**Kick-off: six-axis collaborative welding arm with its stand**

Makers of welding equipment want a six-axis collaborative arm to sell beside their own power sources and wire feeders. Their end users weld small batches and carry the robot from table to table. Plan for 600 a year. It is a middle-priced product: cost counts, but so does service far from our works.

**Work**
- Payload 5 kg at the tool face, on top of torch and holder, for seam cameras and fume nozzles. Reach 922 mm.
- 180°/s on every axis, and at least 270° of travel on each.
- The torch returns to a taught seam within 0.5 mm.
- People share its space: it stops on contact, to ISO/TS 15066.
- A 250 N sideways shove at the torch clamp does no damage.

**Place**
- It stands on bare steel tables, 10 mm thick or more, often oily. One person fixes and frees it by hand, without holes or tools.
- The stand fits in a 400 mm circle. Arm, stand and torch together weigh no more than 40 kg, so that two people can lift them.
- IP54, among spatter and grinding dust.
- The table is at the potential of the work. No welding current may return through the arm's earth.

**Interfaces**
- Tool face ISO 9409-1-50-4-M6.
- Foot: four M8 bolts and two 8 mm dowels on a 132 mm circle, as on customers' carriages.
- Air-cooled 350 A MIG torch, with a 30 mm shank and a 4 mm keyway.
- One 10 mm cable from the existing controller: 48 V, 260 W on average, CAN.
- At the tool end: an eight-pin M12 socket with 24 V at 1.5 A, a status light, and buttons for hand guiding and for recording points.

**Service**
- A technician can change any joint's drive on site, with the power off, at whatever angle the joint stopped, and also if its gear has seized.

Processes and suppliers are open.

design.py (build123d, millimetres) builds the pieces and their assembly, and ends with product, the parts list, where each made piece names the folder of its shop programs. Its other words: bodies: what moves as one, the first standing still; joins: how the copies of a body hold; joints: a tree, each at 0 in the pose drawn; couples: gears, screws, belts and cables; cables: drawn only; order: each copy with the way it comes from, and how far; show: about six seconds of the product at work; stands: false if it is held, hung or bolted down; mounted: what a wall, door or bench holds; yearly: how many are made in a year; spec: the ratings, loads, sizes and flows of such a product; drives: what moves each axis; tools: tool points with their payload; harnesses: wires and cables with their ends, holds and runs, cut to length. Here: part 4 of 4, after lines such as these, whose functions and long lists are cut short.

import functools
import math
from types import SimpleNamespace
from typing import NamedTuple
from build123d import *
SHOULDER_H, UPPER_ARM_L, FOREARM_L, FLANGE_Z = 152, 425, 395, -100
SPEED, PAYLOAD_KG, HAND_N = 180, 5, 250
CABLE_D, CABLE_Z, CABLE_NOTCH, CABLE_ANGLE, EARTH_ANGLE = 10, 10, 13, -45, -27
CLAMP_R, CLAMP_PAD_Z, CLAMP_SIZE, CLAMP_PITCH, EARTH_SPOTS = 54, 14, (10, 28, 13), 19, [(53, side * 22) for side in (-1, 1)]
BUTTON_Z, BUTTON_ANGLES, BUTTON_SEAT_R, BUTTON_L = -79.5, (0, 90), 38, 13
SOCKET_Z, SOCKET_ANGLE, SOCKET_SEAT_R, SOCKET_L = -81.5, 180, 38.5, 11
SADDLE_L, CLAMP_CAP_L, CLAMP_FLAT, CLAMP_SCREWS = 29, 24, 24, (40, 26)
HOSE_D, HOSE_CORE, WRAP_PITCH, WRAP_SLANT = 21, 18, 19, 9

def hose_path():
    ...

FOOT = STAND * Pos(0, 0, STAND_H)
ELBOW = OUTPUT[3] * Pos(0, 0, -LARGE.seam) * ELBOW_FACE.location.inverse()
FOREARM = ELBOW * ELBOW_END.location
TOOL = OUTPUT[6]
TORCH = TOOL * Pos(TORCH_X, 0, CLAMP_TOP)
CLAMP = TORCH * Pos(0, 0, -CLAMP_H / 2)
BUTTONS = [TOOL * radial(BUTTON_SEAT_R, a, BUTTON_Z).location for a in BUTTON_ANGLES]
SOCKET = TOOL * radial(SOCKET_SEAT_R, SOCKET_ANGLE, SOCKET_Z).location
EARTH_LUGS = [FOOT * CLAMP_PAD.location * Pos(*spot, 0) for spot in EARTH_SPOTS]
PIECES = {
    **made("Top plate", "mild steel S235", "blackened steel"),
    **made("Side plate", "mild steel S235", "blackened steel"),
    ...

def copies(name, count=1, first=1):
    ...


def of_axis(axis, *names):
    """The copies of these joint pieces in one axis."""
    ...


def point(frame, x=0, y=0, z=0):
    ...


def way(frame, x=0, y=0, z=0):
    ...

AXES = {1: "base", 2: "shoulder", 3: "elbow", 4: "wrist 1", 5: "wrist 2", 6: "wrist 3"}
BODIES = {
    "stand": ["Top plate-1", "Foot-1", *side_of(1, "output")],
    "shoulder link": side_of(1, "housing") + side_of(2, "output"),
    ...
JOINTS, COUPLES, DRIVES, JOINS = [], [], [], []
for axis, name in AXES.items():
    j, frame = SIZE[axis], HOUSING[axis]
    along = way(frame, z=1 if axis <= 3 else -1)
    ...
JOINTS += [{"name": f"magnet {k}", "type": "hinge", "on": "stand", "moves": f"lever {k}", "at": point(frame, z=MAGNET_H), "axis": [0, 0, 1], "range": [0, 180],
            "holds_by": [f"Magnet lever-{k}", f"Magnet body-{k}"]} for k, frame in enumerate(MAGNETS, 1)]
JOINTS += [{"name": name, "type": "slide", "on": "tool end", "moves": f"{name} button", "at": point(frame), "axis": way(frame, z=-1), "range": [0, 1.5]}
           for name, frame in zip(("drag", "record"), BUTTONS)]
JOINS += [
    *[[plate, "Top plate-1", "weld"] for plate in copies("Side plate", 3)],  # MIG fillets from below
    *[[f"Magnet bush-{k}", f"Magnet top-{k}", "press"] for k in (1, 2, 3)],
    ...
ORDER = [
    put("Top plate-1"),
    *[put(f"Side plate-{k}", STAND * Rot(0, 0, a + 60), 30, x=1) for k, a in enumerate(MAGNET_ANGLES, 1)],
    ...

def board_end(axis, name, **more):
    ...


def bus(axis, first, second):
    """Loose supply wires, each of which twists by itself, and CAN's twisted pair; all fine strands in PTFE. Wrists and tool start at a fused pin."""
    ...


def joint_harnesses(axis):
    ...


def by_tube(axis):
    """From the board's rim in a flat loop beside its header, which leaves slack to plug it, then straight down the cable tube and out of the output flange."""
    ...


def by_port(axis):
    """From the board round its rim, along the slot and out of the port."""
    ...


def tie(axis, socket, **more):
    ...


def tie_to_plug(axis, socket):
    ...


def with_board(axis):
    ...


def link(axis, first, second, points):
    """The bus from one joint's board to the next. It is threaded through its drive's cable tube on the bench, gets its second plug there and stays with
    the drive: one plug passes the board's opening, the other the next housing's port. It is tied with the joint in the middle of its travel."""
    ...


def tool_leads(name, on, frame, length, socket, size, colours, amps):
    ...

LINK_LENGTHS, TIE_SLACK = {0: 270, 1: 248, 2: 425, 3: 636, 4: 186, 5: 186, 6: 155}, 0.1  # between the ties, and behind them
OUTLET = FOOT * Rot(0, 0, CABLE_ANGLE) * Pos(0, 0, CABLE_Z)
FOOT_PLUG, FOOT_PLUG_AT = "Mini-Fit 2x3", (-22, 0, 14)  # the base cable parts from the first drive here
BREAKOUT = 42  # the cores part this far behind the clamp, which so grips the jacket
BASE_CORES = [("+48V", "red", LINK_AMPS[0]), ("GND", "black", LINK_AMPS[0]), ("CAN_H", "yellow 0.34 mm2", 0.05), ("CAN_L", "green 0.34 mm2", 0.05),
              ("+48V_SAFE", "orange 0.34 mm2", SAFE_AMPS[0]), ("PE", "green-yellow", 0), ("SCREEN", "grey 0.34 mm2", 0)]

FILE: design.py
HARNESSES = [
    {"name": "Base cable", "after": "Earth screw-1",
     "ends": {"controller": {"by": "open", "at": [440, 40, CABLE_D / 2], "out": [-1, -0.4, 0]},
              "strip": {"by": "strip", "at": point(OUTLET, CLAMP_R - BREAKOUT, 0, -3), "along": way(OUTLET, x=-1)},
              **{name: {"on": f"Earth screw-{k}", "by": "ring M4", "at": point(lug), "out": way(lug, x=-1), "row": way(lug, z=1)}
                 for k, (name, lug) in enumerate(zip(("earth", "screen"), EARTH_LUGS), 1)},
              "plug": {"by": FOOT_PLUG, "at": point(OUTLET, *FOOT_PLUG_AT), "out": way(OUTLET, y=1), "row": way(OUTLET, x=1), "mates": "Link 0.plug"}},
     "holds": {"clamp": {"by": "Cable clamp-1", "at": point(OUTLET, CLAMP_R), "along": way(OUTLET, x=-1)}},
     "runs": [["controller", 418, point(OUTLET, 170, 36, -4), point(OUTLET, 105, 4), "clamp", BREAKOUT, "strip"], ["strip", 52, "earth"], ["strip", 52, "screen"],
              ["strip", 55, "plug"]],
     "cables": [{"kind": "3x1.3 + 1x0.34 + 2x0.34 twisted, screened robot cable", "d": CABLE_D, "from": "controller", "to": "strip",
                 "cores": [[net, str(k), str(k), core, amps] for k, (net, core, amps) in enumerate(BASE_CORES, 1)]}, *bus(0, "strip", "plug")["cables"]],
     "wires": [*bus(0, "strip", "plug")["wires"], ["PE", "strip.6", "earth.1", "AWG16 green-yellow PTFE flex"], ["SCREEN", "strip.7", "screen.1", "AWG22 grey PTFE flex"]]},
    {"name": "Link 0", "after": of_axis(1, "port screw")[-1],
     "ends": {"plug": {"by": FOOT_PLUG, "at": point(OUTLET, *FOOT_PLUG_AT), "out": way(OUTLET, y=-1), "row": way(OUTLET, x=1), "mates": "Base cable.plug"},
              "drive": board_end(1, "tube", fitted_in_place=True, **with_board(1))},
     "holds": {"tie": tie(1, "tube", **with_board(1))},
     "runs": [{"via": ["plug", LINK_LENGTHS[0], point(FOOT, z=60), *reversed(by_tube(1)), "tie"], "cover": "braid"}, ["tie", tie_to_plug(1, "tube"), "drive"]],
     **bus(0, "plug", "drive")},
    *[harness for axis in AXES for harness in joint_harnesses(axis)],
    link(1, "port", "tube", by_port(1)[:2] + by_tube(2)[::-1]),
    link(2, "port", "port", by_port(2) + by_port(3)[::-1]),
    link(3, "tube", "port", [*by_tube(3), point(ELBOW, 15, -15), point(FOREARM), *by_port(4)[::-1]]),
    *[link(axis, "tube", "port", by_tube(axis) + by_port(axis + 1)[1::-1]) for axis in (4, 5)],
    link(6, "tube", "bus", by_tube(6)),
    *[tool_leads(f"{name.capitalize()} button", f"Button body-{k + 1}", BUTTONS[k], BUTTON_L, name, "AWG30", ["white", "black"], 0.01)
      for k, name in enumerate(("drag", "record"))],
    tool_leads("Tool socket", "Tool socket-1", SOCKET, SOCKET_L, "tool", "AWG26", ["white", "brown", "green", "yellow", "grey", "pink", "blue", "red"],
               [0.01, 0.01, 0.01, 0.01, 1.5, 0.4, 0.4, 1.5])]

HOSE = [{"d": HOSE_D, "finish": "#24272c plastic",  # the torch's own cable for current, gas and wire; it ends short of the wire feeder and has no cores
         "through": [["tool end", point(TORCH, *(hose_path() @ 0.8)), way(TORCH, *(hose_path() % 0.8))],
                     ["tool end", point(TOOL, 30, -22, 63), way(TOOL, -1, -0.28, -0.18)],
                     ["tool end", point(TOOL, -55, -38, 38), way(TOOL, -1, 0, -0.65)],
                     ["tool end", point(TOOL, -104, -9, -98), way(TOOL, 0, 0.3, -1)],
                     ["stand", [450, 173, 442], [0.1, 0.6, -0.8]], ["stand", [481, 378, 274], [0.15, 0.86, -0.48]],
                     ["stand", [618, 781, 110], [0.45, 0.84, -0.3]], ["stand", [850, 1120, HOSE_D / 2], [0.6, 0.8, 0]]]}]



APPROACH, LIFT = (-23.5, 7, -36.5, 53, -2, -16), (4, -12, -7.5, 25, -5, 14)
PARK = (0, 30, -30, 0, 0, 0)  # leaning back, the robot stands on a slope of 12 degrees with its magnets off
SEAM = [(-23.5, 4, -49, 68, -2, -16), (-13.5, 1.5, -43, 60, -4, -6), (-3.5, -4, -35.5, 52.5, -5, 4), (5, -13, -24, 43.5, -5, 14)]


def move(angles, seconds, swing=0, **more):
    return {"move": dict(zip(AXES.values(), (angles[0] + swing, *angles[1:]))), "seconds": seconds, **more}


def weld(swing):
    return [move(APPROACH, 0.9, swing), move(SEAM[0], 0.3, swing), *[move(spot, 0.45, swing, steady=True) for spot in SEAM[1:]], move(LIFT, 0.3, swing)]


SHOW = [*weld(0), *weld(-80), move((-40, 5, 10, -15, -45, 60), 0.7), move(PARK, 0.8),
        {"move": {f"magnet {k}": 180 for k in (1, 2, 3)}, "seconds": 0.6}]

product = {
    "name": "Six-axis welding cobot on a magnetic stand",
    "yearly": 600,
    "pieces": PIECES,
    "bodies": BODIES,
    "joins": JOINS,
    "joints": JOINTS,
    "couples": COUPLES,
    "drives": DRIVES,
    "tools": [{"on": "Tool flange-1", "at": point(TOOL, z=FLANGE_Z), "payload_kg": PAYLOAD_KG}],
    "harnesses": HARNESSES,
    "cables": HOSE,
    "order": ORDER,
    "show": SHOW,
    "stands": False,  # at work it needs its magnets; it stands free only when parked
    "mounted": copies("Magnet body", 3),
    "spec": {"grams": 22000 + 11000,
             "volts": 48, "watts": 260, "ip": 54, "mates": [["Tool flange-1", "PCD 50"], ["Foot-1", "PCD 132"]],
             # A shove on the torch: holder, ports and bearings bear it, while the wrist gives way from about 100 N
             "loads": [{"on": "Clamp cap-1", "newtons": HAND_N, "way": way(TOOL, y=1), "at": point(CLAMP, CLAMP_CAP_L)}]},
}
